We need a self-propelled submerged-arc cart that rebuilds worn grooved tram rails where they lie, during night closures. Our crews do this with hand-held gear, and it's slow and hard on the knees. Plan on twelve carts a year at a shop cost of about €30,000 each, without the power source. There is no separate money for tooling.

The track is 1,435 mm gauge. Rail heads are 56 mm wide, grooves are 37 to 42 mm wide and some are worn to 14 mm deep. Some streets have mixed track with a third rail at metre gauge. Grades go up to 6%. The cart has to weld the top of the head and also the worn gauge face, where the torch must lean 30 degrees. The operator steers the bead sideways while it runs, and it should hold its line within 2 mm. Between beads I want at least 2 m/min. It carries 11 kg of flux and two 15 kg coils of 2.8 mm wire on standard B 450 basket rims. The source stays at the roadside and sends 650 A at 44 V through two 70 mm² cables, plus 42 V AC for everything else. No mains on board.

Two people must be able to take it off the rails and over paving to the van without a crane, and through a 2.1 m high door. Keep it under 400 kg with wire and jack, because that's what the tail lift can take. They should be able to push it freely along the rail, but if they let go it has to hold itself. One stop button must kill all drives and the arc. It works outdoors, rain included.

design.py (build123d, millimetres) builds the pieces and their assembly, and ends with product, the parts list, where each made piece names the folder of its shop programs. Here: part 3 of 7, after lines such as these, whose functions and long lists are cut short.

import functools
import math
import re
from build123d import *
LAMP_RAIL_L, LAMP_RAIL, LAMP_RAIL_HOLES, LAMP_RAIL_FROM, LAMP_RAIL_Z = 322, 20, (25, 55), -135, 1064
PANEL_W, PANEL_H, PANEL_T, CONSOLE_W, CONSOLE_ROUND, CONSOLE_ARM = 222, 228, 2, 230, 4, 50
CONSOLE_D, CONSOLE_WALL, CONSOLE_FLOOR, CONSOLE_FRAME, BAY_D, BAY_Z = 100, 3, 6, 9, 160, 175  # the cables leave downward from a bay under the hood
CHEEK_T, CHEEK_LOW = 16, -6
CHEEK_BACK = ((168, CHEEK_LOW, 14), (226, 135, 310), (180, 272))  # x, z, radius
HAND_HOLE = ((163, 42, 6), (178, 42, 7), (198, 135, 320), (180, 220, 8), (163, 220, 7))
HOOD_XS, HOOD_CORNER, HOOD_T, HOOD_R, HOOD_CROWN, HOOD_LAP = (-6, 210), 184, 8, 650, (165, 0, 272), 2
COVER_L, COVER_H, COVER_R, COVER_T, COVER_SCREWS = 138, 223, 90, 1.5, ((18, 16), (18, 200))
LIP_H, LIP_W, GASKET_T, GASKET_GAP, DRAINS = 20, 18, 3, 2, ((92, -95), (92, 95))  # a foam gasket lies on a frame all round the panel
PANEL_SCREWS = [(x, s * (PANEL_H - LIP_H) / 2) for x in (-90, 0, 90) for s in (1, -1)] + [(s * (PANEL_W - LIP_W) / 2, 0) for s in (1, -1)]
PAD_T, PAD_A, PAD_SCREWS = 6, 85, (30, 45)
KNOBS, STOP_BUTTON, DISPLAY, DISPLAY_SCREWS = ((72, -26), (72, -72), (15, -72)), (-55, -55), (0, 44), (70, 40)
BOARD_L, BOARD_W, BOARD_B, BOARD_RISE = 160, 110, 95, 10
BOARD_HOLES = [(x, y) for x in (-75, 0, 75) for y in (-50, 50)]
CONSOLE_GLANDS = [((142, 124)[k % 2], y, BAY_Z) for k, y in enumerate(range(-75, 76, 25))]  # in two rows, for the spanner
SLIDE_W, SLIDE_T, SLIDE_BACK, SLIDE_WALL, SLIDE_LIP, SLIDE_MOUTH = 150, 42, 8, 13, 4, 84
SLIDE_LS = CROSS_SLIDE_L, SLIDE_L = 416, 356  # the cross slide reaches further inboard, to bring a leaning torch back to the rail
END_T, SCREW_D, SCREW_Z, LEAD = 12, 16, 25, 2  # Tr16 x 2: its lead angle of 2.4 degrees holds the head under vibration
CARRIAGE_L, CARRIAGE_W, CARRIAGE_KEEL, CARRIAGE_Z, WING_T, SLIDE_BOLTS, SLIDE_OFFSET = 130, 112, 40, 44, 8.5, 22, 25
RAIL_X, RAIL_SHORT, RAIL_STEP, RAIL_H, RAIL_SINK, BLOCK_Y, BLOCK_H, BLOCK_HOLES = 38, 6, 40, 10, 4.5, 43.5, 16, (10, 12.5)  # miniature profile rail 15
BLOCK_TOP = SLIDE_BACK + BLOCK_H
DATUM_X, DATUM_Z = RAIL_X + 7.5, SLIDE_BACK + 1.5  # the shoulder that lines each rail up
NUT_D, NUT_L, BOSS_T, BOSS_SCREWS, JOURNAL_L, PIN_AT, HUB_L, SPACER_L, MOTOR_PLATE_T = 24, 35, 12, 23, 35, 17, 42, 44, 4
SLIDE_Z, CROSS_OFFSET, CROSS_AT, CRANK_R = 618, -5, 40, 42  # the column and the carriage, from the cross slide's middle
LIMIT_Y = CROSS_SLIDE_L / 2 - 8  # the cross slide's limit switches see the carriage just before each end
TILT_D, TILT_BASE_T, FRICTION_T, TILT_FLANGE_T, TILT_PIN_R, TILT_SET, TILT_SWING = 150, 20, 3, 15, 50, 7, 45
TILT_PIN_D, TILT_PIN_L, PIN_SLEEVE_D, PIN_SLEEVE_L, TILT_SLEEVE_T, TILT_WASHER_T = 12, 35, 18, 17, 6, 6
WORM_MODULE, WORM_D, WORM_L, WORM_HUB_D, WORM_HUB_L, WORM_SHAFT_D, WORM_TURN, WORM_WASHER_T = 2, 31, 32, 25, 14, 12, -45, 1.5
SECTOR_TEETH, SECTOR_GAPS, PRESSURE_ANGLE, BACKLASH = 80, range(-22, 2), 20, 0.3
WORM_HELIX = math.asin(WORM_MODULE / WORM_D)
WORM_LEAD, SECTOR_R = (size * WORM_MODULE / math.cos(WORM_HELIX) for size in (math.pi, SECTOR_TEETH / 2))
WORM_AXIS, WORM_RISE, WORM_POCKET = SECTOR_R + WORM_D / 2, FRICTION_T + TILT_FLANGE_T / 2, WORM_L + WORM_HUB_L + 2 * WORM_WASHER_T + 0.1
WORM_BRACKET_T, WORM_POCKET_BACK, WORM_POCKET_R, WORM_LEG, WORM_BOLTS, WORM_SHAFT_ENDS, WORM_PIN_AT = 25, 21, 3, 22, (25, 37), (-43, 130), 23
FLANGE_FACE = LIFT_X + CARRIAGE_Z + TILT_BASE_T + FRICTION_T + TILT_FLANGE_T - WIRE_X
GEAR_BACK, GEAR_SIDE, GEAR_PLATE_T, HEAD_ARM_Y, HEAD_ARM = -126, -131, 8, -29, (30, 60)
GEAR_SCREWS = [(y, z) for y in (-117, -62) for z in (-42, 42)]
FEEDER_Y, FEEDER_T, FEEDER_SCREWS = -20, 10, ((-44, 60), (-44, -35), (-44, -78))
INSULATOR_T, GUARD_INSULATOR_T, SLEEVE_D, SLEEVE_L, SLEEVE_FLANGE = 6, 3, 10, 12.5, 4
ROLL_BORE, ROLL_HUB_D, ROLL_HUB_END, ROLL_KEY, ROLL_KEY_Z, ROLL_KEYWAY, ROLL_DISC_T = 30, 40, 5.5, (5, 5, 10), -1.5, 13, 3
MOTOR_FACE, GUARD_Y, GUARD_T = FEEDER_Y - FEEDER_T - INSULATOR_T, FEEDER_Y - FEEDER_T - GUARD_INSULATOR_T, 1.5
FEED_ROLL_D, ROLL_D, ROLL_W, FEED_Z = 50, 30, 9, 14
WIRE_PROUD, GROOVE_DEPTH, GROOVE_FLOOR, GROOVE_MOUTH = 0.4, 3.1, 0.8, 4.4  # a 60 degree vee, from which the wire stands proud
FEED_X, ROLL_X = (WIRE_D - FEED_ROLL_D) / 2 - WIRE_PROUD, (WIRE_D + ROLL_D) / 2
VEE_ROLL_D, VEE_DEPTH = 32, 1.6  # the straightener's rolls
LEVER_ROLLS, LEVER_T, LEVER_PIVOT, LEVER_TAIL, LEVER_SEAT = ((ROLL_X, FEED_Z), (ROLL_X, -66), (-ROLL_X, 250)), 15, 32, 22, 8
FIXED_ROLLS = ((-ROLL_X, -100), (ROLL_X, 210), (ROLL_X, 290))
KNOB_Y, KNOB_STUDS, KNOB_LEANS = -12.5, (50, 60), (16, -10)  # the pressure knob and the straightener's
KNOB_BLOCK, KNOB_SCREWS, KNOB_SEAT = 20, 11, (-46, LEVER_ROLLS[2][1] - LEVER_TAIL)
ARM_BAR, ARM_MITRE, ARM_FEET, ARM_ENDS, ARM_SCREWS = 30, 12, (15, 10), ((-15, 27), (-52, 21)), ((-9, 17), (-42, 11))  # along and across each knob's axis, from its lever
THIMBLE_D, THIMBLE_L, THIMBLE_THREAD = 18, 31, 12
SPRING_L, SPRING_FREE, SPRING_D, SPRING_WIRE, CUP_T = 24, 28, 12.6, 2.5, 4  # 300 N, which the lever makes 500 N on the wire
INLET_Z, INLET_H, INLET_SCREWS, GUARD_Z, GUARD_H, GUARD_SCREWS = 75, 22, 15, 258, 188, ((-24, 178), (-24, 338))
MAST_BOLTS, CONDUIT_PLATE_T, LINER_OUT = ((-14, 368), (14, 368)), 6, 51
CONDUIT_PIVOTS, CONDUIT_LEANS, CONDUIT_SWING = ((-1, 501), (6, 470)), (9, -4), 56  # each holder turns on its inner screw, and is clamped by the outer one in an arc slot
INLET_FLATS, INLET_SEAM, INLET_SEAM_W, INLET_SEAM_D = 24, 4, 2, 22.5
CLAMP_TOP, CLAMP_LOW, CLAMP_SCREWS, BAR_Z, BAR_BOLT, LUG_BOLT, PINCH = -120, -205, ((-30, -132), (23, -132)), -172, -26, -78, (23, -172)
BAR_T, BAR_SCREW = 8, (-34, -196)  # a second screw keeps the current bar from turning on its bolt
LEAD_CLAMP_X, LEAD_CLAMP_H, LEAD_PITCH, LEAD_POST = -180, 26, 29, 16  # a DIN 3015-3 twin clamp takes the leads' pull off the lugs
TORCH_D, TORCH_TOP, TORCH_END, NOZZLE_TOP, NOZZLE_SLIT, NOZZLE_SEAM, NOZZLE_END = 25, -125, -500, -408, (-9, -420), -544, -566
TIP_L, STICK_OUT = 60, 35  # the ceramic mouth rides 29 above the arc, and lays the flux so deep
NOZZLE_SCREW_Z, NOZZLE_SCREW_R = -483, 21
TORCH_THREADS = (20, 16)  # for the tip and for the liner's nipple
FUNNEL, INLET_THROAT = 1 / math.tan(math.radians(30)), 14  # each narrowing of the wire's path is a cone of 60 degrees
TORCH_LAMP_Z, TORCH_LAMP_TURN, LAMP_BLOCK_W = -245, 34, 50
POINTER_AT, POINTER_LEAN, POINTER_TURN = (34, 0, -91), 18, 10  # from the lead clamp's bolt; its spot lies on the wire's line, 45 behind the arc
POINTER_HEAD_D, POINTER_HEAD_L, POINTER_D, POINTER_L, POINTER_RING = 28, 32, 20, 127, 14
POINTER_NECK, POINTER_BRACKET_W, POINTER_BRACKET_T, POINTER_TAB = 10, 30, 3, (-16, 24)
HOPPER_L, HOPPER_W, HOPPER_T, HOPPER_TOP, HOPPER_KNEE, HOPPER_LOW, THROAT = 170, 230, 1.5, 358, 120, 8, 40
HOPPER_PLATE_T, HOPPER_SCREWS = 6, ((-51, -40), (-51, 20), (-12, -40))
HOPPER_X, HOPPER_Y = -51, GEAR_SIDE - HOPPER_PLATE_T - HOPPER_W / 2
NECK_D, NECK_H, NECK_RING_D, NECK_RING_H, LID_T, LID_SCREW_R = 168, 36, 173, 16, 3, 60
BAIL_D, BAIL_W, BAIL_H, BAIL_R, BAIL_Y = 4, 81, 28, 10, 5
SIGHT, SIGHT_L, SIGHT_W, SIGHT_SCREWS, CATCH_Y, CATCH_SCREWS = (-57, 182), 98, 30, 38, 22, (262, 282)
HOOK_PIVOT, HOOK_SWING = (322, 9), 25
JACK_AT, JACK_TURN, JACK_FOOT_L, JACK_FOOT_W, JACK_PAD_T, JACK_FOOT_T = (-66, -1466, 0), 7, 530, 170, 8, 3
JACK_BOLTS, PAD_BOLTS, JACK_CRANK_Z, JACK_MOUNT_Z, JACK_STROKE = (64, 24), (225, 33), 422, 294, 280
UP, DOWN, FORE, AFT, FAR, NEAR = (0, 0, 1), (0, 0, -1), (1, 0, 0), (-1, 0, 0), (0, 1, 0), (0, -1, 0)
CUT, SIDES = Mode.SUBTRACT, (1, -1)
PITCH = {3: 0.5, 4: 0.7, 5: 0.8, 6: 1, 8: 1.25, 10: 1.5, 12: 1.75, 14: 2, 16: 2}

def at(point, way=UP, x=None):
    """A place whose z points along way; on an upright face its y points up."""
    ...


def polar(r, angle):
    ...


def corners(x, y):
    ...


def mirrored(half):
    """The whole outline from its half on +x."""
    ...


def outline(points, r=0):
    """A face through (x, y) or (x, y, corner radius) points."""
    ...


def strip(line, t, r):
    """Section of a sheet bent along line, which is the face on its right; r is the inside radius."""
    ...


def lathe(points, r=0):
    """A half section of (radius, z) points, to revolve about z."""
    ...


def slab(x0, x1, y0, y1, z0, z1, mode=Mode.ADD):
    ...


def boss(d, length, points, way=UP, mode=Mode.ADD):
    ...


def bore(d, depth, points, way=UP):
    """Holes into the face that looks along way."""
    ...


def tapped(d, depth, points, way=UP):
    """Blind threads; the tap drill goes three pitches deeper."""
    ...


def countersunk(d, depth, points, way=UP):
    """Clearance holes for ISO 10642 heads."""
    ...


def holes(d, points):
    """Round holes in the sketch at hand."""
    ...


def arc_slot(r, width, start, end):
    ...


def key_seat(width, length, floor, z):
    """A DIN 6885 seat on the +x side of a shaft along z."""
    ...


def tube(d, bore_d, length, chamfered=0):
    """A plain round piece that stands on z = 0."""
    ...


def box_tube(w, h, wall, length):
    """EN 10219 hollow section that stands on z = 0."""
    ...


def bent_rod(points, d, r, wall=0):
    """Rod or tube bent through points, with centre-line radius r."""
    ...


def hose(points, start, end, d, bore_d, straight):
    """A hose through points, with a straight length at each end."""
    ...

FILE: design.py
# Controller: x back from the panel, z up along it

def make_console_shell():
    """Two rounded cheeks with carrying loops, under a crowned hood."""
    half, inner, brim = CONSOLE_W / 2, CONSOLE_W / 2 - CONSOLE_ROUND, CONSOLE_W / 2 + HOOD_LAP
    wall, shelf, top, dome = CONSOLE_WALL, PAD_A + PAD_SCREWS[0] + 15, HOOD_CROWN[2], Pos(HOOD_CROWN) * at((0, 0, -HOOD_R), NEAR)
    with BuildPart() as hood:
        with BuildSketch() as plan:
            with BuildLine():
                Polyline((HOOD_CORNER, brim), (HOOD_XS[0], brim), (HOOD_XS[0], -brim), (HOOD_CORNER, -brim))
                ThreePointArc((HOOD_CORNER, -brim), (HOOD_XS[1], 0), (HOOD_CORNER, brim))
            make_face()
            fillet(plan.vertices().group_by(Axis.X)[-1], 16)
            fillet(plan.vertices().group_by(Axis.X)[0], 8)
        extrude(amount=top + 1)
        with Locations(dome):
            Sphere(HOOD_R, mode=Mode.INTERSECT)
            Sphere(HOOD_R - HOOD_T, mode=CUT)
        fillet(hood.faces().filter_by(GeomType.SPHERE).sort_by(Axis.Z)[-1].edges(), CONSOLE_ROUND)
    with BuildPart() as room:
        extrude(Plane.XZ * outline([(CONSOLE_FRAME, CONSOLE_FLOOR), (CONSOLE_D - wall, CONSOLE_FLOOR), (CONSOLE_D - wall, BAY_Z + wall, 10 + wall), (BAY_D - wall, BAY_Z + wall),
                                    (BAY_D - wall, top), (CONSOLE_FRAME, top)], 2), amount=inner, both=True)
        with Locations(dome):
            Sphere(HOOD_R - HOOD_T / 2, mode=Mode.INTERSECT)
    with BuildPart() as shell:
        with BuildSketch(Plane.XZ.offset(half - CHEEK_T), Plane.XZ.offset(-half)):
            add(outline([(0, CHEEK_LOW, 5), *CHEEK_BACK, (0, CHEEK_BACK[-1][1])]))
            add(outline(HAND_HOLE), mode=CUT)
        extrude(amount=CHEEK_T)
        fillet(shell.edges().filter_by(Axis.Y, reverse=True).filter_by_position(Axis.Z, CHEEK_LOW - 1, PANEL_H), CONSOLE_ROUND)
        extrude(Plane.XZ * outline([(0, 0), (shelf, 0), (shelf, CONSOLE_FLOOR, 3), (CONSOLE_D, CONSOLE_FLOOR, 4), (CONSOLE_D, BAY_Z, 10), (BAY_D, BAY_Z, 6), (BAY_D, top), (0, top)]),
                amount=half - CHEEK_T / 2, both=True)
        with Locations(dome):
            Sphere(HOOD_R - HOOD_T + 2, mode=Mode.INTERSECT)
        add(hood.part)
        add(room.part, mode=CUT)
        with BuildSketch(Plane.YZ), Locations((0, PANEL_H / 2)):
            RectangleRounded(PANEL_W - 2 * LIP_W, PANEL_H - 2 * LIP_H, 3)
        extrude(amount=CONSOLE_FRAME, mode=CUT)
        bore(5, 7, [(0, y, PANEL_H / 2 + z) for y, z in PANEL_SCREWS], AFT)
        for s in SIDES:
            boss(12, 6, [(x, s * inner, z) for x, z in COVER_SCREWS], (0, -s, 0))
            bore(5, 7, [(x, s * half, z) for x, z in COVER_SCREWS], (0, s, 0))
        pillars = [(CONSOLE_D - BOARD_RISE, y, BOARD_B + z) for y, z in BOARD_HOLES]
        boss(9, BOARD_RISE - wall, pillars, FORE)
        bore(4, 7.5, pillars, AFT)
        bore(4.2, CONSOLE_FLOOR, DRAINS, DOWN)
        bore(6.6, CONSOLE_FLOOR, [(PAD_A + x, y, 0) for x, y in corners(*PAD_SCREWS)], DOWN)
        bore(16.5, wall, CONSOLE_GLANDS, DOWN)
    return shell.part


def heat_insert(d, length):
    with BuildPart() as insert:
        boss(d + 1, length, [(0, 0, 0)], DOWN)
        Hole(d / 2)
    return insert.part


def make_panel_gasket():
    with BuildPart() as gasket:
        with BuildSketch():
            RectangleRounded(PANEL_W - 2, PANEL_H - 8, 3)
            RectangleRounded(PANEL_W - 2 * LIP_W, PANEL_H - 2 * LIP_H, 3, mode=CUT)
            holes(4.2, PANEL_SCREWS)
        extrude(amount=GASKET_T)
    return gasket.part


def make_console_cover():
    with BuildPart() as cover:
        with BuildSketch():
            add(outline([(1, 1), (COVER_L, 1), (COVER_L, COVER_H, COVER_R), (1, COVER_H)], 5))
            holes(4.5, COVER_SCREWS)
        extrude(amount=COVER_T)
    return cover.part


def make_console_panel():
    with BuildPart() as panel:
        with BuildSketch():
            RectangleRounded(PANEL_W - 1, PANEL_H - 4, 4)
            holes(4.5, PANEL_SCREWS)
            holes(22.5, [*KNOBS, STOP_BUTTON])  # IEC 60947-5-1 D22
            with Locations(DISPLAY):
                RectangleRounded(120, 64, 3, mode=CUT)
                holes(3.4, corners(*DISPLAY_SCREWS))
        extrude(amount=PANEL_T)
    return panel.part


def make_display():
    with BuildPart() as display:
        slab(-76, 76, -46, 46, -12, 0)
        slab(-58, 58, -30, 30, 0, 1.5)
        bore(3, 8, corners(*DISPLAY_SCREWS))
    return display.part


def make_stop_button():
    with BuildPart() as button:
        revolve(lathe([(0, -48), (10, -48), (10, -20), (11, -20), (11, 0), (15, 0), (15, 8), (9, 10), (9, 18), (20, 20), (20, 32, 6), (0, 34)]), Axis.Z)
    return button.part


def make_setting_knob():
    with BuildPart() as knob:
        revolve(lathe([(0, -40), (10, -40), (10, -20), (11, -20), (11, 0), (19, 0), (19, 4), (16, 5), (15, 26, 3), (0, 26)]), Axis.Z)
    return knob.part


def make_control_board():
    with BuildPart() as board:
        with BuildSketch():
            Rectangle(BOARD_L, BOARD_W)
            holes(3.2, BOARD_HOLES)
        extrude(amount=1.6)
    return board.part


# Slides

SLIDE_SECTION = mirrored([(SLIDE_W / 2, 0), (SLIDE_W / 2, SLIDE_T - 2), (SLIDE_W / 2 - 2, SLIDE_T), (SLIDE_MOUTH / 2, SLIDE_T), (SLIDE_MOUTH / 2, SLIDE_T - SLIDE_LIP),
                          (SLIDE_W / 2 - SLIDE_WALL, SLIDE_T - SLIDE_LIP), (SLIDE_W / 2 - SLIDE_WALL, DATUM_Z), (DATUM_X, DATUM_Z), (DATUM_X, SLIDE_BACK)])
END_SCREW_X = (SLIDE_W - SLIDE_WALL) / 2
BLOCK_SCREWS = [(x + u, y + v) for x, y in corners(RAIL_X, BLOCK_Y) for v, u in corners(*BLOCK_HOLES)]


def rail_holes(length):
    """Along a rail, in a slide of this length."""
    steps = (length - RAIL_STEP // 2) // RAIL_STEP
    return [(k - steps / 2) * RAIL_STEP for k in range(steps + 1)]

def slide_body(length, mount):
    with BuildPart() as body:
        extrude(Plane.XZ * outline(SLIDE_SECTION), amount=length / 2, both=True)
        for s in SIDES:
            tapped(6, 16, [(k * END_SCREW_X, s * length / 2, SCREW_Z) for k in SIDES], (0, s, 0))
        countersunk(6, SLIDE_BACK, [(x, mount + y, SLIDE_BACK) for x, y in corners(SLIDE_BOLTS, SLIDE_BOLTS)])
        bore(3, SLIDE_BACK, [(s * RAIL_X, y, 0) for s in SIDES for y in rail_holes(length)], DOWN)
    return body.part


def make_slide_body():
    return slide_body(SLIDE_L, SLIDE_OFFSET)


def make_cross_slide_body():
    with BuildPart() as body:
        add(slide_body(CROSS_SLIDE_L, CROSS_OFFSET))
        bore(8, SLIDE_BACK, [(0, s * LIMIT_Y, 0) for s in SIDES], DOWN)  # M8 x 1
    return body.part


def make_slide_cap():
    """Its inner face lies on z = 0, the lead screw on the z axis."""
    with BuildPart() as cap:
        slab(-SLIDE_W / 2, SLIDE_W / 2, SCREW_Z - SLIDE_T, SCREW_Z, 0, END_T)
        bore(6.6, END_T, [(s * END_SCREW_X, 0, 0) for s in SIDES], DOWN)
    return cap.part


def make_slide_end():
    with BuildPart() as end:
        add(make_slide_cap())
        bore(18, END_T, [(0, 0, 0)], DOWN)
        bore(5, END_T, [(s * BOSS_SCREWS, 0, 0) for s in SIDES], DOWN)
    return end.part


def make_limit_switch():
    """Its lock nut lies on the slide's back, and its face is flush with the floor."""
    with BuildPart() as switch:
        with BuildSketch():
            RegularPolygon(6.5, 6, major_radius=False)
        extrude(amount=4)
        boss(8, 22, [(0, 0, -SLIDE_BACK)])
    return switch.part


def rail_section(play):
    half = [(7.5, 0), (7.5, 4.5), (6.3, 5.8), (6.3, 6.8), (7.5, 8), (7.5, 9.5), (7, RAIL_H + play)]
    return Plane.YZ * outline(mirrored([(y + play, z) for y, z in half]))


def profile_rail(length):
    with BuildPart() as rail:
        extrude(rail_section(0), amount=(length - RAIL_SHORT) / 2, both=True)
        for d, depth in ((3.5, RAIL_H), (6, RAIL_SINK)):
            bore(d, depth, [(x, 0, RAIL_H) for x in rail_holes(length)])
    return rail.part


def make_rail_block():
    with BuildPart() as block:
        slab(-13.35, 13.35, -16, 16, 4, BLOCK_H)
        slab(-21.05, 21.05, -15.5, 15.5, 4, BLOCK_H - 0.6)  # end caps and wipers
        extrude(rail_section(0.04), amount=22, both=True, mode=CUT)
        bore(3, 4, [(x, y, BLOCK_H) for x, y in corners(*BLOCK_HOLES)])
    return block.part


def make_lead_nut():
    with BuildPart() as nut:
        add(tube(NUT_D + 0.04, SCREW_D, NUT_L))
        bore(6, 2.1, [(0, NUT_D / 2 + 0.1, NUT_L / 2)], FAR)  # takes the set screw's end
    return nut.part


def make_carriage():
    half, wing, neck, keel = CARRIAGE_L / 2, CARRIAGE_W / 2, SLIDE_MOUTH / 2 - 1, CARRIAGE_KEEL / 2
    with BuildPart() as carriage:
        extrude(Plane.XZ * outline(mirrored([(keel, SLIDE_BACK + 1), (keel, BLOCK_TOP), (wing, BLOCK_TOP), (wing, BLOCK_TOP + WING_T), (neck, BLOCK_TOP + WING_T), (neck, CARRIAGE_Z)])),
                amount=half, both=True)
        bore(3.4, CARRIAGE_Z - BLOCK_TOP, [(x, y, CARRIAGE_Z) for x, y in BLOCK_SCREWS])
        bore(6.5, CARRIAGE_Z - BLOCK_TOP - WING_T, [(x, y, CARRIAGE_Z) for x, y in BLOCK_SCREWS])
        bore(18, CARRIAGE_L, [(0, -half, SCREW_Z)], NEAR)
        bore(NUT_D, NUT_L, [(0, -half, SCREW_Z)], NEAR)
        bore(6, CARRIAGE_Z - SCREW_Z, [(0, NUT_L / 2 - half, CARRIAGE_Z)])
        tapped(6, 13, [(x, y, CARRIAGE_Z) for x, y in corners(SLIDE_BOLTS, SLIDE_BOLTS)])
    return carriage.part


def lead_screw(length):  # along z from the thrust bearing's shoulder
    end = 1 - END_T - length
    with BuildPart() as screw:
        revolve(lathe([(0, end), (7.98, end), (7.98, 0), (6, 0), (6, JOURNAL_L), (0, JOURNAL_L)]), Axis.Z)
        bore(4, 12, [(6, 0, 8 + PIN_AT)], FORE)
    return screw.part


def make_bearing_boss():
    with BuildPart() as cover:
        revolve(lathe([(14.5, 0), (29, 0), (29, BOSS_T - 1), (28, BOSS_T), (10, BOSS_T), (10, 8), (14, 8), (14, 0.5)]), Axis.Z)  # seat of a 6001
        bore(5.5, BOSS_T, [(s * BOSS_SCREWS, 0, BOSS_T) for s in SIDES])
    return cover.part


def make_screw_hub():
    """Carries the crank on the lift and takes the motor's shaft on the cross slide."""
    with BuildPart() as hub:
        revolve(lathe([(6, 0), (8.25, 0), (8.25, 5), (11, 5), (11, HUB_L - 0.5), (10.5, HUB_L), (4, HUB_L), (4, 29), (6, 29)]), Axis.Z)
        bore(4, 22, [(11, 0, PIN_AT)], FORE)
        bore(5, 11, [(0, 11, HUB_L - 6)], FAR)
    return hub.part


def make_crank_arm():
    with BuildPart() as arm:
        with BuildSketch():
            with Locations((CRANK_R / 2, 0)):
                SlotCenterToCenter(CRANK_R, 18)
            holes(6, [(CRANK_R, 0)])
        extrude(amount=6)
    return arm.part


def make_crank_handle():
    with BuildPart() as handle:
        revolve(lathe([(0, -6), (3, -6), (3, 0), (7, 0), (9, 8), (9, 48, 3), (0, 48)]), Axis.Z)
    return handle.part


def make_motor_plate():
    with BuildPart() as plate:
        with BuildSketch():
            Circle(31)
            holes(22.2, [(0, 0)])
            holes(5.5, [(s * BOSS_SCREWS, 0) for s in SIDES])
            holes(3.4, corners(*polar(14, 45)))
        extrude(amount=MOTOR_PLATE_T)
    return plate.part


def make_slide_motor():
    with BuildPart() as motor:
        revolve(lathe([(4.03, -2.5), (11, -2.5), (11, 0), (18, 0), (18, 39.5), (17.5, 40), (17.9, 41), (17.9, 96.5), (16, 96.5), (16, 110), (0, 110), (0, 14), (7.05, 14), (7.05, 8), (4.03, 8)]), Axis.Z)
        bore(3, 7, corners(*polar(14, 45)), DOWN)
    return motor.part


def make_slide_motor_shaft():
    with BuildPart() as shaft:
        revolve(lathe([(0, -20), (3.99, -20), (3.99, 8.05), (7, 8.05), (7, 13.95), (0, 13.95)]), Axis.Z)
        slab(-5, 5, 3, 5, -20, -5, CUT)
    return shaft.part


# Head

WORM_FOOT = Rot(0, 0, WORM_TURN) * Pos(WORM_AXIS, WORM_HUB_L / 2)  # the middle of the worm's bracket on the tilt base
WORM_HOLES = [(WORM_BOLTS[0], s * WORM_BOLTS[1]) for s in SIDES]


def make_tilt_base():
    with BuildPart() as base:
        with BuildSketch() as plan:
            Circle(TILT_D / 2)
            with Locations(WORM_FOOT), Locations(*[(x - WORM_AXIS / 2, y) for x, y in WORM_HOLES]):  # two lugs carry the worm's bracket
                SlotCenterToCenter(WORM_AXIS, WORM_LEG)
            fillet(plan.vertices().sort_by_distance((0, 0, 0))[:4], 5)
            with Locations(WORM_FOOT):
                holes(8, WORM_HOLES)
            holes(16, [(0, 0)])
            holes(TILT_PIN_D, [(TILT_PIN_R, 0)])
        extrude(amount=TILT_BASE_T)
        countersunk(6, TILT_BASE_T, [(x, y, TILT_BASE_T) for x, y in corners(SLIDE_BOLTS, SLIDE_BOLTS)])
    return base.part


def make_friction_disc():
    with BuildPart() as disc:
        with BuildSketch():
            Circle(TILT_D / 2 - 1)
            holes(17, [(0, 0)])
            holes(PIN_SLEEVE_D + 5.4, [(TILT_PIN_R, 0)])
        extrude(amount=FRICTION_T)
    return disc.part


def tilt_flange_blank():
    """The disc, with the sector that the hob cuts standing proud of its rim."""
    start, end = (360 / SECTOR_TEETH * k for k in (SECTOR_GAPS.start, SECTOR_GAPS.stop))
    with BuildPart() as flange:
        with BuildSketch():
            with BuildLine():
                tips = ThreePointArc(*[polar(SECTOR_R + WORM_MODULE, a) for a in (start, (start + end) / 2, end)])
                Polyline(tips @ 1, polar(TILT_D / 2 - 1, end + 2), (0, 0), polar(TILT_D / 2 - 1, start - 2), tips @ 0)
            make_face()
            Circle(TILT_D / 2)
            holes(22, [(0, 0)])
            arc_slot(TILT_PIN_R, PIN_SLEEVE_D + 0.6, 0.35 - TILT_SWING, TILT_SWING - 0.35)
        extrude(amount=TILT_FLANGE_T)
    return flange.part


def tooth_gap():
    """The gap between two involute teeth, about +x."""
    pressure = math.radians(PRESSURE_ANGLE)
    flank = []
    for r in (SECTOR_R - 1.25 * WORM_MODULE, SECTOR_R, SECTOR_R + 1.25 * WORM_MODULE):
        roll = math.acos(SECTOR_R * math.cos(pressure) / r)
        flank.append(polar(r, math.degrees((WORM_LEAD / 2 + BACKLASH) / 2 / SECTOR_R + math.tan(roll) - roll - math.tan(pressure) + pressure)))
    other = [(x, -y) for x, y in flank]
    return Face(Wire([Edge.make_three_point_arc(*other), Edge.make_line(other[2], flank[2]), Edge.make_three_point_arc(*flank[::-1]), Edge.make_line(flank[0], other[0])]))


def make_tilt_flange():
    twist = math.degrees(TILT_FLANGE_T * math.tan(WORM_HELIX) / SECTOR_R)
    with BuildPart() as gap:
        loft([Rot(0, 0, -twist / 2) * tooth_gap(), Pos(0, 0, TILT_FLANGE_T) * Rot(0, 0, twist / 2) * tooth_gap()], ruled=True)
    with BuildPart() as flange:
        add(tilt_flange_blank())
        with Locations(*[Rot(0, 0, 360 / SECTOR_TEETH * (k + 0.5)) for k in SECTOR_GAPS]):
            add(gap.part, mode=CUT)
    return flange.part


def make_tilt_worm():
    """One start, right-handed; a groove lies on +x at its middle."""
    r, slope = WORM_D / 2, math.tan(math.radians(PRESSURE_ANGLE))
    half = [(r + h, WORM_LEAD / 4 + h * slope) for h in (-1.25 * WORM_MODULE, 1.25 * WORM_MODULE)]
    with BuildPart() as groove:
        sweep(lathe(half + [(x, -z) for x, z in half[::-1]]), Edge.make_helix(WORM_LEAD, WORM_LEAD, r), is_frenet=True)
    with BuildPart() as worm:
        Cylinder(r + WORM_MODULE, WORM_L, rotation=(0, 0, 45))
        for k in range(-3, 3):
            add(Pos(0, 0, k * WORM_LEAD) * groove.part, mode=CUT)
        boss(WORM_HUB_D, WORM_HUB_L, [(0, 0, WORM_L / 2)])
        Hole(WORM_SHAFT_D / 2)
        bore(4, WORM_HUB_D, [(0, WORM_HUB_D / 2, WORM_PIN_AT)], FAR)
    return worm.part


def make_worm_bracket():
    """Bears the worm's shaft, and keeps it insulated from the slides."""
    end = WORM_BOLTS[1] + WORM_LEG / 2
    with BuildPart() as bracket:
        with BuildSketch():
            add(outline([(-13, -end), (WORM_BOLTS[0] + 12, -end), (WORM_BOLTS[0] + 12, end), (-13, end)]))
            RectangleRounded(2 * WORM_POCKET_BACK, WORM_POCKET, WORM_POCKET_R, mode=CUT)
            holes(9, WORM_HOLES)
        extrude(amount=WORM_BRACKET_T)
        for s in SIDES:
            bore(WORM_SHAFT_D, end, [(0, s * end, WORM_RISE)], (0, s, 0))
    return bracket.part


def make_worm_shaft():
    (start, end), r = WORM_SHAFT_ENDS, WORM_SHAFT_D / 2 - 0.025
    with BuildPart() as shaft:
        revolve(lathe([(0, start), (r - 1, start), (r, start + 1), (r, end), (0, end)]), Axis.Z)
        bore(4, WORM_SHAFT_D, [(0, WORM_SHAFT_D / 2, WORM_PIN_AT)], FAR)
    return shaft.part


def make_tilt_sleeve():
    with BuildPart() as sleeve:
        revolve(lathe([(8.25, 0.5 - TILT_FLANGE_T), (10.4, 0.5 - TILT_FLANGE_T), (10.95, 1.5 - TILT_FLANGE_T), (10.95, 0), (20, 0), (20, TILT_SLEEVE_T), (8.25, TILT_SLEEVE_T)]), Axis.Z)
    return sleeve.part


def make_tilt_pin():  # ISO 8734
    return tube(TILT_PIN_D + 0.03, 0, TILT_PIN_L, 0.8)


def make_pin_sleeve():
    """Insulates the stop pin; its collar lies shut in between the tilt discs."""
    inner, r = TILT_PIN_D / 2 + 0.05, PIN_SLEEVE_D / 2
    with BuildPart() as sleeve:
        revolve(lathe([(inner, 0), (r + 2.5, 0), (r + 2.5, FRICTION_T - 0.2), (r, FRICTION_T - 0.2), (r, PIN_SLEEVE_L - 0.5), (r - 0.5, PIN_SLEEVE_L), (inner, PIN_SLEEVE_L)]), Axis.Z)
    return sleeve.part


def make_head_arm():
    return box_tube(*HEAD_ARM, 4, GEAR_BACK - GEAR_PLATE_T - FLANGE_FACE)


def make_gear_plate():
    with BuildPart() as plate:
        with BuildSketch():
            add(outline([(GEAR_SIDE + 1, -56), (-6, -56), (-6, 56), (GEAR_SIDE + 1, 56)], 8))
            holes(9, GEAR_SCREWS)
        extrude(amount=GEAR_PLATE_T)
    return plate.part


def make_feed_motor():
    face = MOTOR_FACE
    with BuildPart() as motor:
        slab(GEAR_BACK, 17, GEAR_SIDE, face - 3, -95, 75)
        chamfer(motor.edges().filter_by(Axis.Y), 10)
        slab(-56, -2, face - 3, face, -88, 70)
        with Locations((22, (GEAR_SIDE + face - 3) / 2, -10)):
            with GridLocations(1, 14.5, 1, 7):
                Box(14, 4, 146)  # fins
            with Locations((0, 0, -30), (0, 0, 30)):
                Box(12, 89, 4)
        boss(80, 160, [(-84, -82, 75)])
        boss(50, 25, [(-84, -82, 235)])  # encoder
        for d, y, depth in ((24.06, face, 30), (70.2, face - 30, 24), (24.06, face - 54, 20)):
            bore(d, depth, [(FEED_X, y, FEED_Z)], FAR)
        bore(6, 16, [(x, face, z) for x, z in FEEDER_SCREWS], FAR)
        bore(8, 18, [(GEAR_BACK, y, z) for y, z in GEAR_SCREWS], AFT)
        bore(8, 18, [(x, GEAR_SIDE, z) for x, z in HOPPER_SCREWS], NEAR)
    return motor.part


def make_feed_shaft():
    """z runs out from the gear box; the wire lies at z = 0."""
    face = MOTOR_FACE
    with BuildPart() as shaft:
        revolve(lathe([(0, 6.5), (8.99, 6.5), (8.99, -18), (12, -18), (12, face - 30.1), (35, face - 30.1), (35, face - 53.9), (12, face - 53.9), (12, face - 73.9), (0, face - 73.9)]), Axis.Z)
        extrude(key_seat(6, 20, 5.5, -6), amount=10, mode=CUT)
        bore(8, 16, [(0, 0, 6.5)])
    return shaft.part


def make_roll_hub():
    """Insulates the feed roll from the shaft; its two keys lie opposite each other."""
    r, flange = ROLL_BORE / 2 - 0.07, ROLL_HUB_D / 2
    with BuildPart() as hub:
        revolve(lathe([(9.5, -18), (flange, -18), (flange, -7), (r, -7), (r, ROLL_HUB_END - 0.5), (r - 0.5, ROLL_HUB_END), (9, ROLL_HUB_END), (9, -17.5)]), Axis.Z)
        extrude(Pos(0, 0, -18) * outline([(0, -3), (ROLL_KEYWAY, -3, 1.5), (ROLL_KEYWAY, 3, 1.5), (0, 3)]), amount=ROLL_HUB_END + 18, mode=CUT)
        extrude(Rot(0, 0, 180) * key_seat(ROLL_KEY[0], ROLL_KEY[2], ROLL_BORE / 2 - 3, ROLL_KEY_Z), amount=4, mode=CUT)
    return hub.part


def make_feed_roll():
    r, inner = FEED_ROLL_D / 2, ROLL_BORE / 2
    with BuildPart() as roll:
        revolve(lathe([(inner + 0.5, -7), (r, -7), (r, -GROOVE_MOUTH / 2), (r - GROOVE_DEPTH, -GROOVE_FLOOR / 2), (r - GROOVE_DEPTH, GROOVE_FLOOR / 2),
                       (r, GROOVE_MOUTH / 2), (r, 6.5), (r - 0.5, 7), (inner, 7), (inner, -6.5)]), Axis.Z)
        slab(0, inner + 2.3, -ROLL_KEY[0] / 2, ROLL_KEY[0] / 2, -7, 7, CUT)
    return roll.part


def make_roll_disc():
    return tube(ROLL_HUB_D, 8.5, ROLL_DISC_T)


def make_feeder_insulator():
    with BuildPart() as sheet:
        with BuildSketch():
            add(outline([(-62, -94), (4, -94), (4, 76), (-62, 76)], 6))
            holes(28, [(FEED_X, FEED_Z)])
            holes(SLEEVE_D, FEEDER_SCREWS)
        extrude(amount=INSULATOR_T)
    return sheet.part


def make_guard_insulator():
    with BuildPart() as sheet:
        with BuildSketch():
            with Locations((-3, GUARD_Z)):
                RectangleRounded(74, GUARD_H + 4, 4)
            holes(SLEEVE_D, GUARD_SCREWS)
        extrude(amount=GUARD_INSULATOR_T)
    return sheet.part


def make_insulating_sleeve():
    r = SLEEVE_D / 2 - 0.1
    with BuildPart() as sleeve:
        revolve(lathe([(3.2, -SLEEVE_L), (r - 0.5, -SLEEVE_L), (r, 0.5 - SLEEVE_L), (r, 0), (9, 0), (9, SLEEVE_FLANGE), (3.2, SLEEVE_FLANGE)]), Axis.Z)
    return sleeve.part


# In the feeder plate's plane; x runs along each knob's axis from the seat in its lever
STRAIGHTENER = Pos(LEVER_ROLLS[1]) * Rot(0, 0, KNOB_LEANS[1])
KNOB_AXES = Pos(ROLL_X + LEVER_SEAT, FEED_Z - LEVER_TAIL) * Rot(0, 0, KNOB_LEANS[0]), STRAIGHTENER * Pos(LEVER_SEAT, LEVER_TAIL)
ARM_SEATS = [axis * Pos(foot, 0) for axis, foot in zip(KNOB_AXES, ARM_FEET)]


def spot_in(place, x, y):
    return tuple((place * Pos(x, y)).position)[:2]


def make_feeder_plate():
    """The two arms are screwed to its front edge."""
    pivots = [(x, z + LEVER_PIVOT) for x, z in LEVER_ROLLS[::2]] + [spot_in(STRAIGHTENER, 0, -LEVER_PIVOT)]
    upper, lower = ([(*spot_in(seat, 0, y), 0) for y in (low, high + 4)] for seat, (low, high) in zip(ARM_SEATS, ARM_ENDS))
    with BuildPart() as plate:
        with BuildSketch():
            add(outline([(-56, -144), (35, -144), (35, -120), (28, -108), *lower, *upper, (28, 62), (24, 92), (-14, 100), (-14, 160), (30, 195), (30, 382),
                         (-36, 382), (-36, 247), (-56, 247), (-56, 209), (-36, 209), (-36, 170), (-46, 100), (-56, 80)], 6))
            holes(34, [(FEED_X, FEED_Z)])
            holes(SLEEVE_D, FEEDER_SCREWS + GUARD_SCREWS)
            holes(9, CLAMP_SCREWS)
            holes(10, [*FIXED_ROLLS, *pivots[1:]])
            holes(8, [*MAST_BOLTS, pivots[0]])
            holes(5, [(KNOB_SEAT[0], KNOB_SEAT[1] + s * KNOB_SCREWS) for s in SIDES] + [(s * INLET_SCREWS, INLET_Z) for s in SIDES])
        extrude(amount=FEEDER_T)
        for seat, screws, lean in zip(ARM_SEATS, ARM_SCREWS, KNOB_LEANS):
            tapped(5, 11, [(*spot_in(seat, 0, y), FEEDER_T / 2) for y in screws], (*polar(1, lean), 0))
    return plate.part


def feeder_arm(k):
    """A square bar that stands on the feeder plate's edge, with a knob's axis along x."""
    (low, high), fall = ARM_ENDS[k], ARM_BAR / 2 * math.tan(math.radians(ARM_MITRE))
    with BuildPart() as arm:
        with BuildSketch(Plane.XY.offset(FEEDER_T - ARM_BAR)):
            add(outline([(0, low), (ARM_BAR, low), (ARM_BAR, high - fall), (0, high + fall)]))
        extrude(amount=ARM_BAR)
        with BuildSketch(Plane.XZ), Locations((ARM_BAR / 2, FEEDER_T - ARM_BAR / 2)):
            RectangleRounded(ARM_BAR, ARM_BAR, 1)
        extrude(amount=high - low, both=True, mode=Mode.INTERSECT)
        bore(5.5, ARM_BAR, [(ARM_BAR, y, FEEDER_T / 2) for y in ARM_SCREWS[k]], FORE)
    return arm.part


def make_pressure_arm():
    """The spring and its cup go in through the thimble's hole."""
    with BuildPart() as arm:
        add(feeder_arm(0))
        bore(16 - PITCH[16], ARM_BAR, [(ARM_BAR, 0, FEEDER_Y - KNOB_Y)], FORE)
        bore(16, THIMBLE_THREAD + 2, [(ARM_BAR, 0, FEEDER_Y - KNOB_Y)], FORE)
    return arm.part


def make_straightener_arm():
    with BuildPart() as arm:
        add(feeder_arm(1))
        bore(8, ARM_BAR, [(0, 0, FEEDER_Y - KNOB_Y)], AFT)
        bore(9, ARM_BAR - 18, [(0, 0, FEEDER_Y - KNOB_Y)], AFT)
    return arm.part


def make_pressure_thimble():
    """The pressure knob's nut, screwed into its arm. At full pressure the knob's boss stops on its end, so the spring can't be screwed solid."""
    r, end = THIMBLE_D / 2, -THIMBLE_THREAD
    with BuildPart() as thimble:
        revolve(lathe([(4.5, end), (7, end), (8, end + 1), (8, -4), (6.7, -4), (6.7, 0), (r, 0), (r, THIMBLE_L - 1), (r - 1, THIMBLE_L), (4, THIMBLE_L), (4, THIMBLE_L - 16), (4.5, THIMBLE_L - 16)]), Axis.Z)
    return thimble.part


def make_pressure_lever():
    """Its roll stands on the origin; a thumb under its horn lifts the roll off the wire."""
    seat = Pos(LEVER_SEAT, -LEVER_TAIL) * Rot(0, 0, KNOB_LEANS[0]) * Pos(11 - LEVER_SEAT, 0)
    with BuildPart() as lever:
        with BuildSketch():
            add(outline([(-11, -LEVER_TAIL - 10), (*spot_in(seat, 0, -11), 2), spot_in(seat, 0, 11), (11, 0), (11, 19, 3), (39, 19), (24, 47, 8), (13, 49, 5), (8, LEVER_PIVOT + 12), (-11, LEVER_PIVOT + 11, 10)], 4))
            holes(10, [(0, 0)])
            holes(10.03, [(0, LEVER_PIVOT)])
        extrude(amount=LEVER_T)
        bore(13, 11 - LEVER_SEAT, [(*spot_in(seat, 0, 0), LEVER_T / 2)], (*polar(1, KNOB_LEANS[0]), 0))
    return lever.part


def make_vee_roll():
    r, mid = VEE_ROLL_D / 2, ROLL_W / 2
    with BuildPart() as roll:
        revolve(lathe([(8.25, 0), (r, 0), (r, mid - VEE_DEPTH), (r - VEE_DEPTH, mid), (r, mid + VEE_DEPTH), (r, ROLL_W), (8.25, ROLL_W)]), Axis.Z)
    return roll.part


def make_roll_lever():
    """Its roll stands on the origin."""
    with BuildPart() as lever:
        with BuildSketch():
            add(outline(mirrored([(11, -LEVER_TAIL - 11, 4), (11, LEVER_PIVOT + 11, 10)])))
            holes(10, [(0, 0)])
            holes(10.03, [(0, LEVER_PIVOT)])
        extrude(amount=LEVER_T)
        bore(13, 11 - LEVER_SEAT, [(11, -LEVER_TAIL, LEVER_T / 2)], FORE)
    return lever.part


def make_shoulder_screw():  # ISO 7379, 10 x 16
    with BuildPart() as screw:
        revolve(lathe([(0, -13), (4, -13), (4, 0), (5, 0), (5, 16), (8, 16), (8, 23), (0, 23)]), Axis.Z)
        with BuildSketch(Plane.XY.offset(23)):
            RegularPolygon(2.5, 6, major_radius=False)
        extrude(amount=-4, mode=CUT)
    return screw.part


def make_knob_block():
    with BuildPart() as block:
        slab(-KNOB_BLOCK / 2, KNOB_BLOCK / 2, -18, 18, 0, 20)
        bore(8, KNOB_BLOCK, [(KNOB_BLOCK / 2, 0, KNOB_Y - FEEDER_Y)], FORE)
        bore(5.5, 20, [(0, s * KNOB_SCREWS, 20) for s in SIDES])
    return block.part


def star_knob(stud):  # DIN 6336, 50 across
    with BuildPart() as knob:
        with BuildSketch(Plane.XY.offset(12)) as star:
            Circle(24)
            with PolarLocations(31, 7):
                Circle(10, mode=CUT)
            fillet(star.vertices(), 2)
        extrude(amount=20)
        boss(18, 12, [(0, 0, 0)])
        boss(8, stud, [(0, 0, 0)], DOWN)
    return knob.part


def make_pressure_spring():
    return tube(SPRING_D, SPRING_D - 2 * SPRING_WIRE, SPRING_L)


def make_spring_cup():
    """Its spigot centres the spring; the knob's stud turns in its recess."""
    spigot = SPRING_D / 2 - SPRING_WIRE - 0.2
    with BuildPart() as cup:
        revolve(lathe([(0, -6), (spigot - 0.6, -6), (spigot, -5.4), (spigot, 0), (SPRING_D / 2, 0), (SPRING_D / 2, CUP_T), (0, CUP_T)]), Axis.Z)
        bore(8.2, CUP_T / 2, [(0, 0, CUP_T)])
    return cup.part


def make_guide_holder():
    """Holds a 12 mm spigot on the z axis, off a plate on its -y side."""
    with BuildPart() as block:
        slab(-INLET_SCREWS - 6, INLET_SCREWS + 6, FEEDER_Y, 14, -INLET_H / 2, INLET_H / 2)
        Hole(6.05)
        bore(5.5, 14 - FEEDER_Y, [(s * INLET_SCREWS, 14, 0) for s in SIDES], FAR)
        bore(5, 14, [(0, 14, 0)], FAR)
    return block.part


def make_inlet_guide():
    with BuildPart() as guide:
        revolve(lathe([(2.5, -30), (4, -30), (6, -20), (6, INLET_H / 2), (10, INLET_H / 2), (10, 69), (9, 70),
                       (8, 70), (6, 70 - 2 * FUNNEL), (6, INLET_THROAT), (2.5, INLET_THROAT - 3.5 * FUNNEL)]), Axis.Z)
    return guide.part


def make_guard():
    y, t = GUARD_Y - GUARD_T, GUARD_T
    with BuildPart() as guard:
        extrude(strip([(-38, y), (38, y), (38, 68), (-38, 68)], t, t), amount=GUARD_H / 2, both=True)
        with BuildSketch(Plane.YZ.offset(38)):
            with Locations(((y + 68) / 2, 0)), GridLocations(27, 15, 3, 12):
                SlotOverall(19, 8)
        extrude(amount=-t, mode=CUT)
        bore(6.6, t, [(x, y, z - GUARD_Z) for x, z in GUARD_SCREWS], NEAR)
    return guard.part


def make_conduit_plate():
    with BuildPart() as plate:
        with BuildSketch():
            add(outline([(-25, 357), (27, 357), (27, 410, 20), (48, 452, 20), (48, 520, 13), (-42, 520, 10), (-42, 470, 20), (-25, 425, 20)], 8))
            holes(9, MAST_BOLTS)
            holes(5.5, CONDUIT_PIVOTS)
            for pivot, lean, s in zip(CONDUIT_PIVOTS, CONDUIT_LEANS, SIDES):
                start = lean + 90 + 90 * s
                with Locations(pivot):
                    arc_slot(2 * INLET_SCREWS, 6, start, start + s * CONDUIT_SWING)
        extrude(amount=CONDUIT_PLATE_T)
    return plate.part


def make_conduit_end():
    with BuildPart() as end:
        revolve(lathe([(3, -INLET_H / 2), (6, -INLET_H / 2), (6, INLET_H / 2), (11, INLET_H / 2), (11, 42), (9.5, 42), (9.5, 22), (3, 22)]), Axis.Z)
    return end.part


def make_conduit_inlet():
    """Two hexagons with a groove between them; the lower one is crimped onto the conduit."""
    corner, flat = INLET_FLATS / 2 + 2, INLET_FLATS / 2 - 0.5
    low, high = (INLET_SEAM + s * INLET_SEAM_W / 2 for s in (-1, 1))
    with BuildPart() as end:
        revolve(lathe([(9.5, -22), (flat, -22), (corner, -20.5), (corner, low), (INLET_SEAM_D / 2, low), (INLET_SEAM_D / 2, high), (corner, high), (corner, 30), (9, 33), (9, 88),
                       (5, 88), (2.5, 88 - 2.5 * FUNNEL), (2.5, LINER_OUT), (5, LINER_OUT), (5, 0), (9.5, 0)]), Axis.Z)
        with BuildSketch():
            RegularPolygon(INLET_FLATS / 2, 6, major_radius=False)
        extrude(amount=90, both=True, mode=Mode.INTERSECT)
    return end.part


CONDUIT_SEATS = [Pos(x, 0, z) * Rot(0, -lean, 0) * Pos(-s * INLET_SCREWS, 0, 0) for (x, z), lean, s in zip(CONDUIT_PIVOTS, CONDUIT_LEANS, SIDES)]
CONDUITS = (([(-80, -4, 649), (-200, -4, 730), (-340, -4, 792), (-496, -4, 837)], (-1, 0, 0.19)),
            ([(6, 0, 631), (-66, 0, 732), (-174, 0, 810), (-332, 0, 873), (-546, 0, 925)], (-1, 0, 0.2)))  # points in the head's axes, and the way it ends


def conduit(seat, points, way):
    """Its liner stands out into the inlet, with a funnel in its mouth."""
    tip = LINER_OUT - 0.3
    with BuildPart() as liner:
        revolve(lathe([(2.3, -10), (4.9, -10), (4.9, tip), (3.3, tip), (2.3, tip - FUNNEL)]), Axis.Z)
    with BuildPart() as piece:
        add(hose([(seat * Pos(0, 0, 22)).position, *points], seat.z_axis.direction, way, 19, 5, 24))
        add(at(points[-1], way) * liner.part)
    return piece.part


def make_working_conduit():
    return conduit(CONDUIT_SEATS[0], *CONDUITS[0])


def make_spare_conduit():
    return conduit(CONDUIT_SEATS[1], *CONDUITS[1])


def make_torch_clamp():
    with BuildPart() as clamp:
        slab(-42, 34, FEEDER_Y, -FEEDER_Y, CLAMP_LOW, CLAMP_TOP)
        bore(TORCH_D, CLAMP_TOP - CLAMP_LOW, [(0, 0, CLAMP_TOP)])
        slab(0, 34, -1, 1, CLAMP_LOW, CLAMP_TOP, CUT)
        tapped(8, 12, [(x, FEEDER_Y, z) for x, z in CLAMP_SCREWS], NEAR)
        tapped(12, 26, [(BAR_BOLT, FEEDER_Y, BAR_Z)], NEAR)
        tapped(6, 13, [(BAR_SCREW[0], FEEDER_Y, BAR_SCREW[1])], NEAR)
        bore(8, 40, [(PINCH[0], -FEEDER_Y, PINCH[1])], FAR)
        bore(9, 20, [(PINCH[0], -FEEDER_Y, PINCH[1])], FAR)
    return clamp.part


def make_current_bar():
    with BuildPart() as bar:
        with BuildSketch():
            add(outline([(LUG_BOLT - 20, -20), (-54, -20), (-44, CLAMP_LOW - BAR_Z), (4, CLAMP_LOW - BAR_Z), (4, 24), (LUG_BOLT - 20, 20)], 5))
            holes(13, [(BAR_BOLT, 0), (LUG_BOLT, 0)])
            holes(6.6, [(BAR_SCREW[0], BAR_SCREW[1] - BAR_Z)])
        extrude(amount=BAR_T)
    return bar.part


def make_lead_post():
    """Hangs from the head's arm and carries the leads' clamp."""
    with BuildPart() as post:
        slab(-LEAD_POST / 2, LEAD_POST / 2, -LEAD_POST / 2, LEAD_POST / 2, 0, -BAR_Z - (HEAD_ARM[1] + LEAD_CLAMP_H) / 2)
        tapped(8, 20, [(0, 0, 0)], DOWN)
    return post.part


def lead_block(height, seats):
    """A half of the leads' twin clamp, or its cover."""
    with BuildPart() as block:
        slab(-15, 15, -26.5, 26.5, 0, height)
        Hole(4.3)
        if seats:
            bore(16, 30, [(15, s * LEAD_PITCH / 2, 0) for s in SIDES], FORE)
    return block.part


POINTER_SEAT = Pos(POINTER_AT) * Rot(0, -POINTER_LEAN, 0)


def make_pointer_bracket():
    """Hangs under the leads' clamp, and is turned on its bolt to bring the spot onto the wire's line."""
    tip, knee = ((POINTER_SEAT * Pos(x, 0, 0)).position for x in POINTER_TAB)
    shoulder = knee.X + knee.Z * math.tan(math.radians(POINTER_LEAN))
    with BuildPart() as bracket:
        extrude(Plane.XZ * strip([(tip.X, tip.Z), (knee.X, knee.Z), (shoulder, 0), (-POINTER_BRACKET_W / 2, 0)], POINTER_BRACKET_T, POINTER_BRACKET_T), amount=POINTER_BRACKET_W / 2, both=True)
        bore(8.5, POINTER_BRACKET_T, [(0, 0, 0)])
        with Locations(POINTER_SEAT):
            Cylinder(16.5 / 2, 4 * POINTER_BRACKET_T, mode=CUT)
    return bracket.part


def make_pointer():
    """Marks the bead's line, which the flux hides; it shines along -z."""
    head, r, ring = POINTER_HEAD_D / 2, POINTER_D / 2, POINTER_RING - POINTER_L
    with BuildPart() as pointer:
        revolve(lathe([(0, POINTER_NECK), (8, POINTER_NECK), (8, 0), (head, 0, 1), (head, -POINTER_HEAD_L, 2), (r, -POINTER_HEAD_L), (r, ring + 1.5), (r - 1.5, ring + 1.5), (r - 1.5, ring),
                       (r + 0.5, ring), (r + 0.5, -POINTER_L, 1.5), (5, -POINTER_L), (5, 3 - POINTER_L), (0, 3 - POINTER_L)]), Axis.Z)
    return pointer.part


def make_contact_tube():
    with BuildPart() as torch:
        add(tube(TORCH_D, 9, TORCH_TOP - TORCH_END))
        tapped(12, TORCH_THREADS[0], [(0, 0, 0)], DOWN)
        tapped(12, TORCH_THREADS[1], [(0, 0, TORCH_TOP - TORCH_END)])
    return torch.part


def make_torch_liner():
    """Its nipple is a funnel, screwed into the contact tube's top; it ends over the tip."""
    end = TORCH_END - TORCH_TOP + 15
    with BuildPart() as liner:
        revolve(lathe([(2, end), (4.4, end), (4.4, -12), (6, -12), (6, 0), (8, 0), (8, 5), (6, 5), (2, -10)]), Axis.Z)
    return liner.part


def make_contact_tip():
    with BuildPart() as tip:
        revolve(lathe([(1.6, 8), (3.5, 14), (4.8, 14), (6, 12.8), (6, 0), (9, 0), (9, -40), (4.5, -TIP_L), (1.6, -TIP_L)]), Axis.Z)
    return tip.part


NOZZLE_INLET, NOZZLE_WAY, NOZZLE_REACH = Vector(0, 0, -532), Vector(1, -0.2, 1.15).normalized(), 84

def make_nozzle_collar():
    with BuildPart() as collar:
        revolve(lathe([(12.55, NOZZLE_TOP), (17.5, NOZZLE_TOP), (17.5, -492), (12.55, -492)]), Axis.Z)
        bore(5, 17.5, [(0, -17.5, z) for z in (-448, NOZZLE_SCREW_Z)], NEAR)
        slab(-18, 18, -18, NOZZLE_SLIT[0], NOZZLE_SLIT[1], NOZZLE_SLIT[1] + 2, CUT)
    return collar.part


def make_flux_nozzle():
    """The metal body, with the hose's socket and a seat for the ceramic mouth."""
    with BuildPart() as nozzle:
        revolve(lathe([(0, -474), (21, -474), (23, -490), (25, NOZZLE_SEAM + 2), (24, NOZZLE_SEAM), (0, NOZZLE_SEAM)]), Axis.Z)
        boss(37, NOZZLE_REACH - 14, [NOZZLE_INLET + NOZZLE_WAY * 14], tuple(NOZZLE_WAY))
        revolve(lathe([(0, -474), (17.6, -474), (17.6, -492), (19, -496), (19, NOZZLE_SEAM + 8), (21.5, NOZZLE_SEAM + 8), (21.5, NOZZLE_SEAM), (0, NOZZLE_SEAM)]), Axis.Z, mode=CUT)
        bore(25, NOZZLE_REACH - 6, [NOZZLE_INLET + NOZZLE_WAY * NOZZLE_REACH], tuple(NOZZLE_WAY))
        bore(30.2, 18, [NOZZLE_INLET + NOZZLE_WAY * NOZZLE_REACH], tuple(NOZZLE_WAY))
        bore(5.5, 25, [(0, -25, NOZZLE_SCREW_Z)], NEAR)
        bore(11, 25 - NOZZLE_SCREW_R, [(0, -25, NOZZLE_SCREW_Z)], NEAR)
    return nozzle.part


def make_nozzle_mouth():
    with BuildPart() as mouth:
        revolve(lathe([(19, NOZZLE_SEAM + 8), (21.5, NOZZLE_SEAM + 8), (21.5, NOZZLE_SEAM - 2), (17.5, NOZZLE_END), (14.5, NOZZLE_END), (18.5, NOZZLE_SEAM - 2)]), Axis.Z)
        with Locations((0, 0, NOZZLE_END)), PolarLocations(16, 8, 22.5):
            Box(10, 4, 10, mode=CUT)
    return mouth.part


def make_lamp_block():
    with BuildPart() as block:
        Box(48, LAMP_BLOCK_W, 28)
        Hole(TORCH_D / 2 + 0.1)
        tapped(5, 11.5, [(y - sum(LAMP_RAIL_HOLES) / 2, -LAMP_BLOCK_W / 2, 0) for y in LAMP_RAIL_HOLES], NEAR)
        bore(6, LAMP_BLOCK_W / 2, [(0, LAMP_BLOCK_W / 2, 0)], FAR)
    return block.part


def make_hopper_plate():
    with BuildPart() as plate:
        with BuildSketch():
            add(outline([(-92, -62), (4, -76), (8, 60), (8, 300), (-92, 300)], 8))
            holes(9, [*HOPPER_SCREWS, (-20, -10), (-12, 20)])
            with Locations((-42, 207)):
                SlotOverall(135, 50, rotation=90, mode=CUT)
        extrude(amount=HOPPER_PLATE_T)
    return plate.part


def hopper_wall(out, half):
    """A wall out from the hopper's axis on -y, half wide to each side, with its face of the funnel. The walls meet at their inner edges."""
    lean = math.atan2(out - HOPPER_T - THROAT / 2, HOPPER_KNEE - HOPPER_LOW - 1)
    knee, throat = Vector(0, HOPPER_T - out, HOPPER_KNEE), Vector(0, -THROAT / 2, HOPPER_LOW + HOPPER_T * math.sin(lean))
    slope = (throat - knee).length
    with BuildPart() as wall:
        extrude(Plane.YZ * strip([(throat.Y, throat.Z), (knee.Y, knee.Z), (knee.Y, HOPPER_TOP)], HOPPER_T, HOPPER_T), amount=half - HOPPER_T, both=True)
        with BuildSketch(Plane(throat, x_dir=FORE, z_dir=Vector(FORE).cross(knee - throat))):
            for s in SIDES:
                add(outline([(s * THROAT / 2, 0), (s * THROAT / 2, -1), (s * half, -1), (s * half, slope - 1), (s * (half - HOPPER_T - 0.7), slope - 1)]))
        extrude(amount=2 * HOPPER_T, both=True, mode=CUT)
        for s in SIDES:  # reliefs at the bend
            slab(s * (half - HOPPER_T - 0.7), s * half, -out - 1, 5 - out, HOPPER_KNEE - 2, HOPPER_KNEE + 3, CUT)
    return wall.part


def make_hopper_back():
    return hopper_wall(HOPPER_W / 2, HOPPER_L / 2)


def make_hopper_face():
    with BuildPart() as wall:
        add(make_hopper_back())
        with BuildSketch(Plane.XZ.offset(HOPPER_W / 2)):
            with Locations(SIGHT):
                SlotOverall(58, 18, rotation=90)
        extrude(amount=-HOPPER_T, mode=CUT)
        bore(4.5, HOPPER_T, [(SIGHT[0], -HOPPER_W / 2, SIGHT[1] + s * SIGHT_SCREWS) for s in SIDES], NEAR)
    return wall.part


def make_hopper_side():
    return hopper_wall(HOPPER_L / 2, HOPPER_W / 2)


def make_hopper_front():
    with BuildPart() as wall:
        add(make_hopper_side())
        bore(2.3, HOPPER_T, [(CATCH_Y, -HOPPER_L / 2, z) for z in CATCH_SCREWS], NEAR)
    return wall.part


def make_hopper_top():
    with BuildPart() as top:
        with BuildSketch():
            RectangleRounded(HOPPER_L, HOPPER_W, 2)
            holes(NECK_D - 28, [(0, 0)])
        extrude(amount=HOPPER_T)
    return top.part


def make_hopper_neck():
    return tube(NECK_D, NECK_D - 4, NECK_H)


def make_neck_ring():
    return tube(NECK_RING_D, NECK_RING_D - 4, NECK_RING_H)


def make_hopper_throat():
    with BuildPart() as plate:
        with BuildSketch():
            RectangleRounded(THROAT + 6, THROAT + 6, 2)
            holes(27, [(0, 0)])
        extrude(amount=2)
    return plate.part


def make_hopper_stub():
    return tube(30, 26, 26)


def make_slag_screen():
    with BuildPart() as screen:
        with BuildSketch():
            Circle(NECK_D / 2 - 3)
            with Locations(*[(x, y) for x in range(-54, 55, 27) for y in range(-60, 61, 10) if math.hypot(abs(x) + 11, y) < 70]):
                SlotOverall(22, 5, mode=CUT)
        extrude(amount=HOPPER_T)
    return screen.part


def make_screen_bail():
    return bent_rod([(x, 0, z) for x, z in mirrored([(BAIL_W / 2, 0), (BAIL_W / 2, BAIL_H)])], BAIL_D, BAIL_R)


def make_lid():
    with BuildPart() as lid:
        with BuildSketch():
            Circle(NECK_D / 2 + 6)
            holes(6.6, [polar(LID_SCREW_R, a) for a in (0, 90, 180, 270)])
        extrude(amount=LID_T)
    return lid.part


def make_lid_plug():
    with BuildPart() as plug:
        with BuildSketch():
            Circle(NECK_D / 2 - 2.4)
            holes(96, [(0, 0)])
            holes(6, [polar(LID_SCREW_R, a) for a in (0, 90, 180, 270)])
        extrude(amount=8)
    return plug.part


def make_lid_catch():
    """A toggle latch, shut; its back lies on z = 0."""
    with BuildPart() as catch:
        slab(-11, 11, 252, 330, 0, 1.5)
        for s in SIDES:
            slab(s * 9, s * 11, 256, 330, 1.5, 13.5)
        slab(-11, 11, 292, 316, 11, 13.5)
        add(bent_rod([(-10, 300, 12), (-12, 236, 15), (12, 236, 15), (10, 300, 12)], 4, 6))  # lever
        bore(5.1, 22, [(11, *HOOK_PIVOT)], FORE)
        bore(3.2, 1.5, [(0, z, 1.5) for z in CATCH_SCREWS])
    return catch.part


def make_catch_hook():
    """It reaches along +y over the lid."""
    top, (y, z) = HOPPER_TOP + HOPPER_T + NECK_H + LID_T, HOOK_PIVOT
    with BuildPart() as hook:
        add(bent_rod([(0, y, z), (0, top + 2, z), (0, top + 2, -8)], 4, 4))
        boss(5, 22, [(-11, y, z)], FORE)
        boss(7, 17.8, [(-8.9, y, z)], FORE)
    return hook.part


def make_sight_frame():
    with BuildPart() as frame:
        with BuildSketch():
            SlotOverall(SIGHT_L + 14, SIGHT_W + 14, rotation=90)
            SlotOverall(SIGHT_L + 1, SIGHT_W + 1, rotation=90, mode=CUT)
        extrude(amount=4)
    return frame.part


def make_sight_glass():
    with BuildPart() as glass:
        with BuildSketch():
            SlotOverall(SIGHT_L, SIGHT_W, rotation=90)
            holes(4.5, [(0, s * SIGHT_SCREWS) for s in SIDES])
        extrude(amount=3)
    return glass.part


VALVE_KNEE, VALVE_WAY, VALVE_REACH, VALVE_Z = Vector(0, 0, -66), Vector(1, 0.35, -0.85).normalized(), 50, -38


def make_flux_valve():
    """It hangs from the hopper's stub, whose upper end is at z = 0."""
    with BuildPart() as valve:
        boss(38, -VALVE_KNEE.Z - 3, [(0, 0, -3)], DOWN)
        boss(37, VALVE_REACH, [VALVE_KNEE], tuple(VALVE_WAY))
        with Locations(VALVE_KNEE):
            Sphere(19.5)
            Sphere(13, mode=CUT)
        bore(25, -VALVE_KNEE.Z, [(0, 0, 0)])
        bore(30.1, 26, [(0, 0, 0)])
        bore(25, VALVE_REACH, [VALVE_KNEE + VALVE_WAY * VALVE_REACH], tuple(VALVE_WAY))
        bore(30.2, 18, [VALVE_KNEE + VALVE_WAY * VALVE_REACH], tuple(VALVE_WAY))
        bore(6.05, 40, [(0, 20, VALVE_Z - 2)], FAR)
        bore(5, 20, [(20, 0, -14)], FORE)
    return valve.part


def make_flux_gate():
    with BuildPart() as gate:
        boss(6, 40, [(0, 0, -19.5)])
        boss(24.6, 1.5, [(0, -0.75, 0)], FAR)
        boss(12, 3, [(0, 0, -22.1)])
        boss(12, 5, [(0, 0, 19.1)])
        slab(-12, 12, -2, 2, 22, 32)
    return gate.part


def make_flux_hose():
    start = Vector(HOPPER_X, HOPPER_Y, HOPPER_LOW - 2) + VALVE_KNEE + VALVE_WAY * (VALVE_REACH - 18)
    return hose([start, (18, -200, -142), (48, -130, -235), (68, -62, -335), (72, -24, -420), NOZZLE_INLET + NOZZLE_WAY * (NOZZLE_REACH - 18)], VALVE_WAY, -NOZZLE_WAY, 31, 25, 22)


# Jack

def make_jack_foot():
    w = JACK_FOOT_W / 2
    with BuildPart() as foot:
        extrude(Plane.YZ * strip([(-w, 26), (-w, 0), (w, 0), (w, 26)], JACK_FOOT_T, JACK_FOOT_T), amount=JACK_FOOT_L / 2, both=True)
        bore(9, JACK_FOOT_T, corners(*JACK_BOLTS), DOWN)
        bore(9, JACK_FOOT_T, corners(140, PAD_BOLTS[1]), DOWN)
        bore(6.6, JACK_FOOT_T, corners(*PAD_BOLTS), DOWN)
    return foot.part


def make_jack_pad():
    with BuildPart() as pad:
        with BuildSketch():
            RectangleRounded(JACK_FOOT_L - 10, JACK_FOOT_W - 14, 6)
            holes(22, corners(*JACK_BOLTS))
        extrude(amount=JACK_PAD_T)
        countersunk(6, JACK_PAD_T, corners(*PAD_BOLTS), DOWN)
    return pad.part
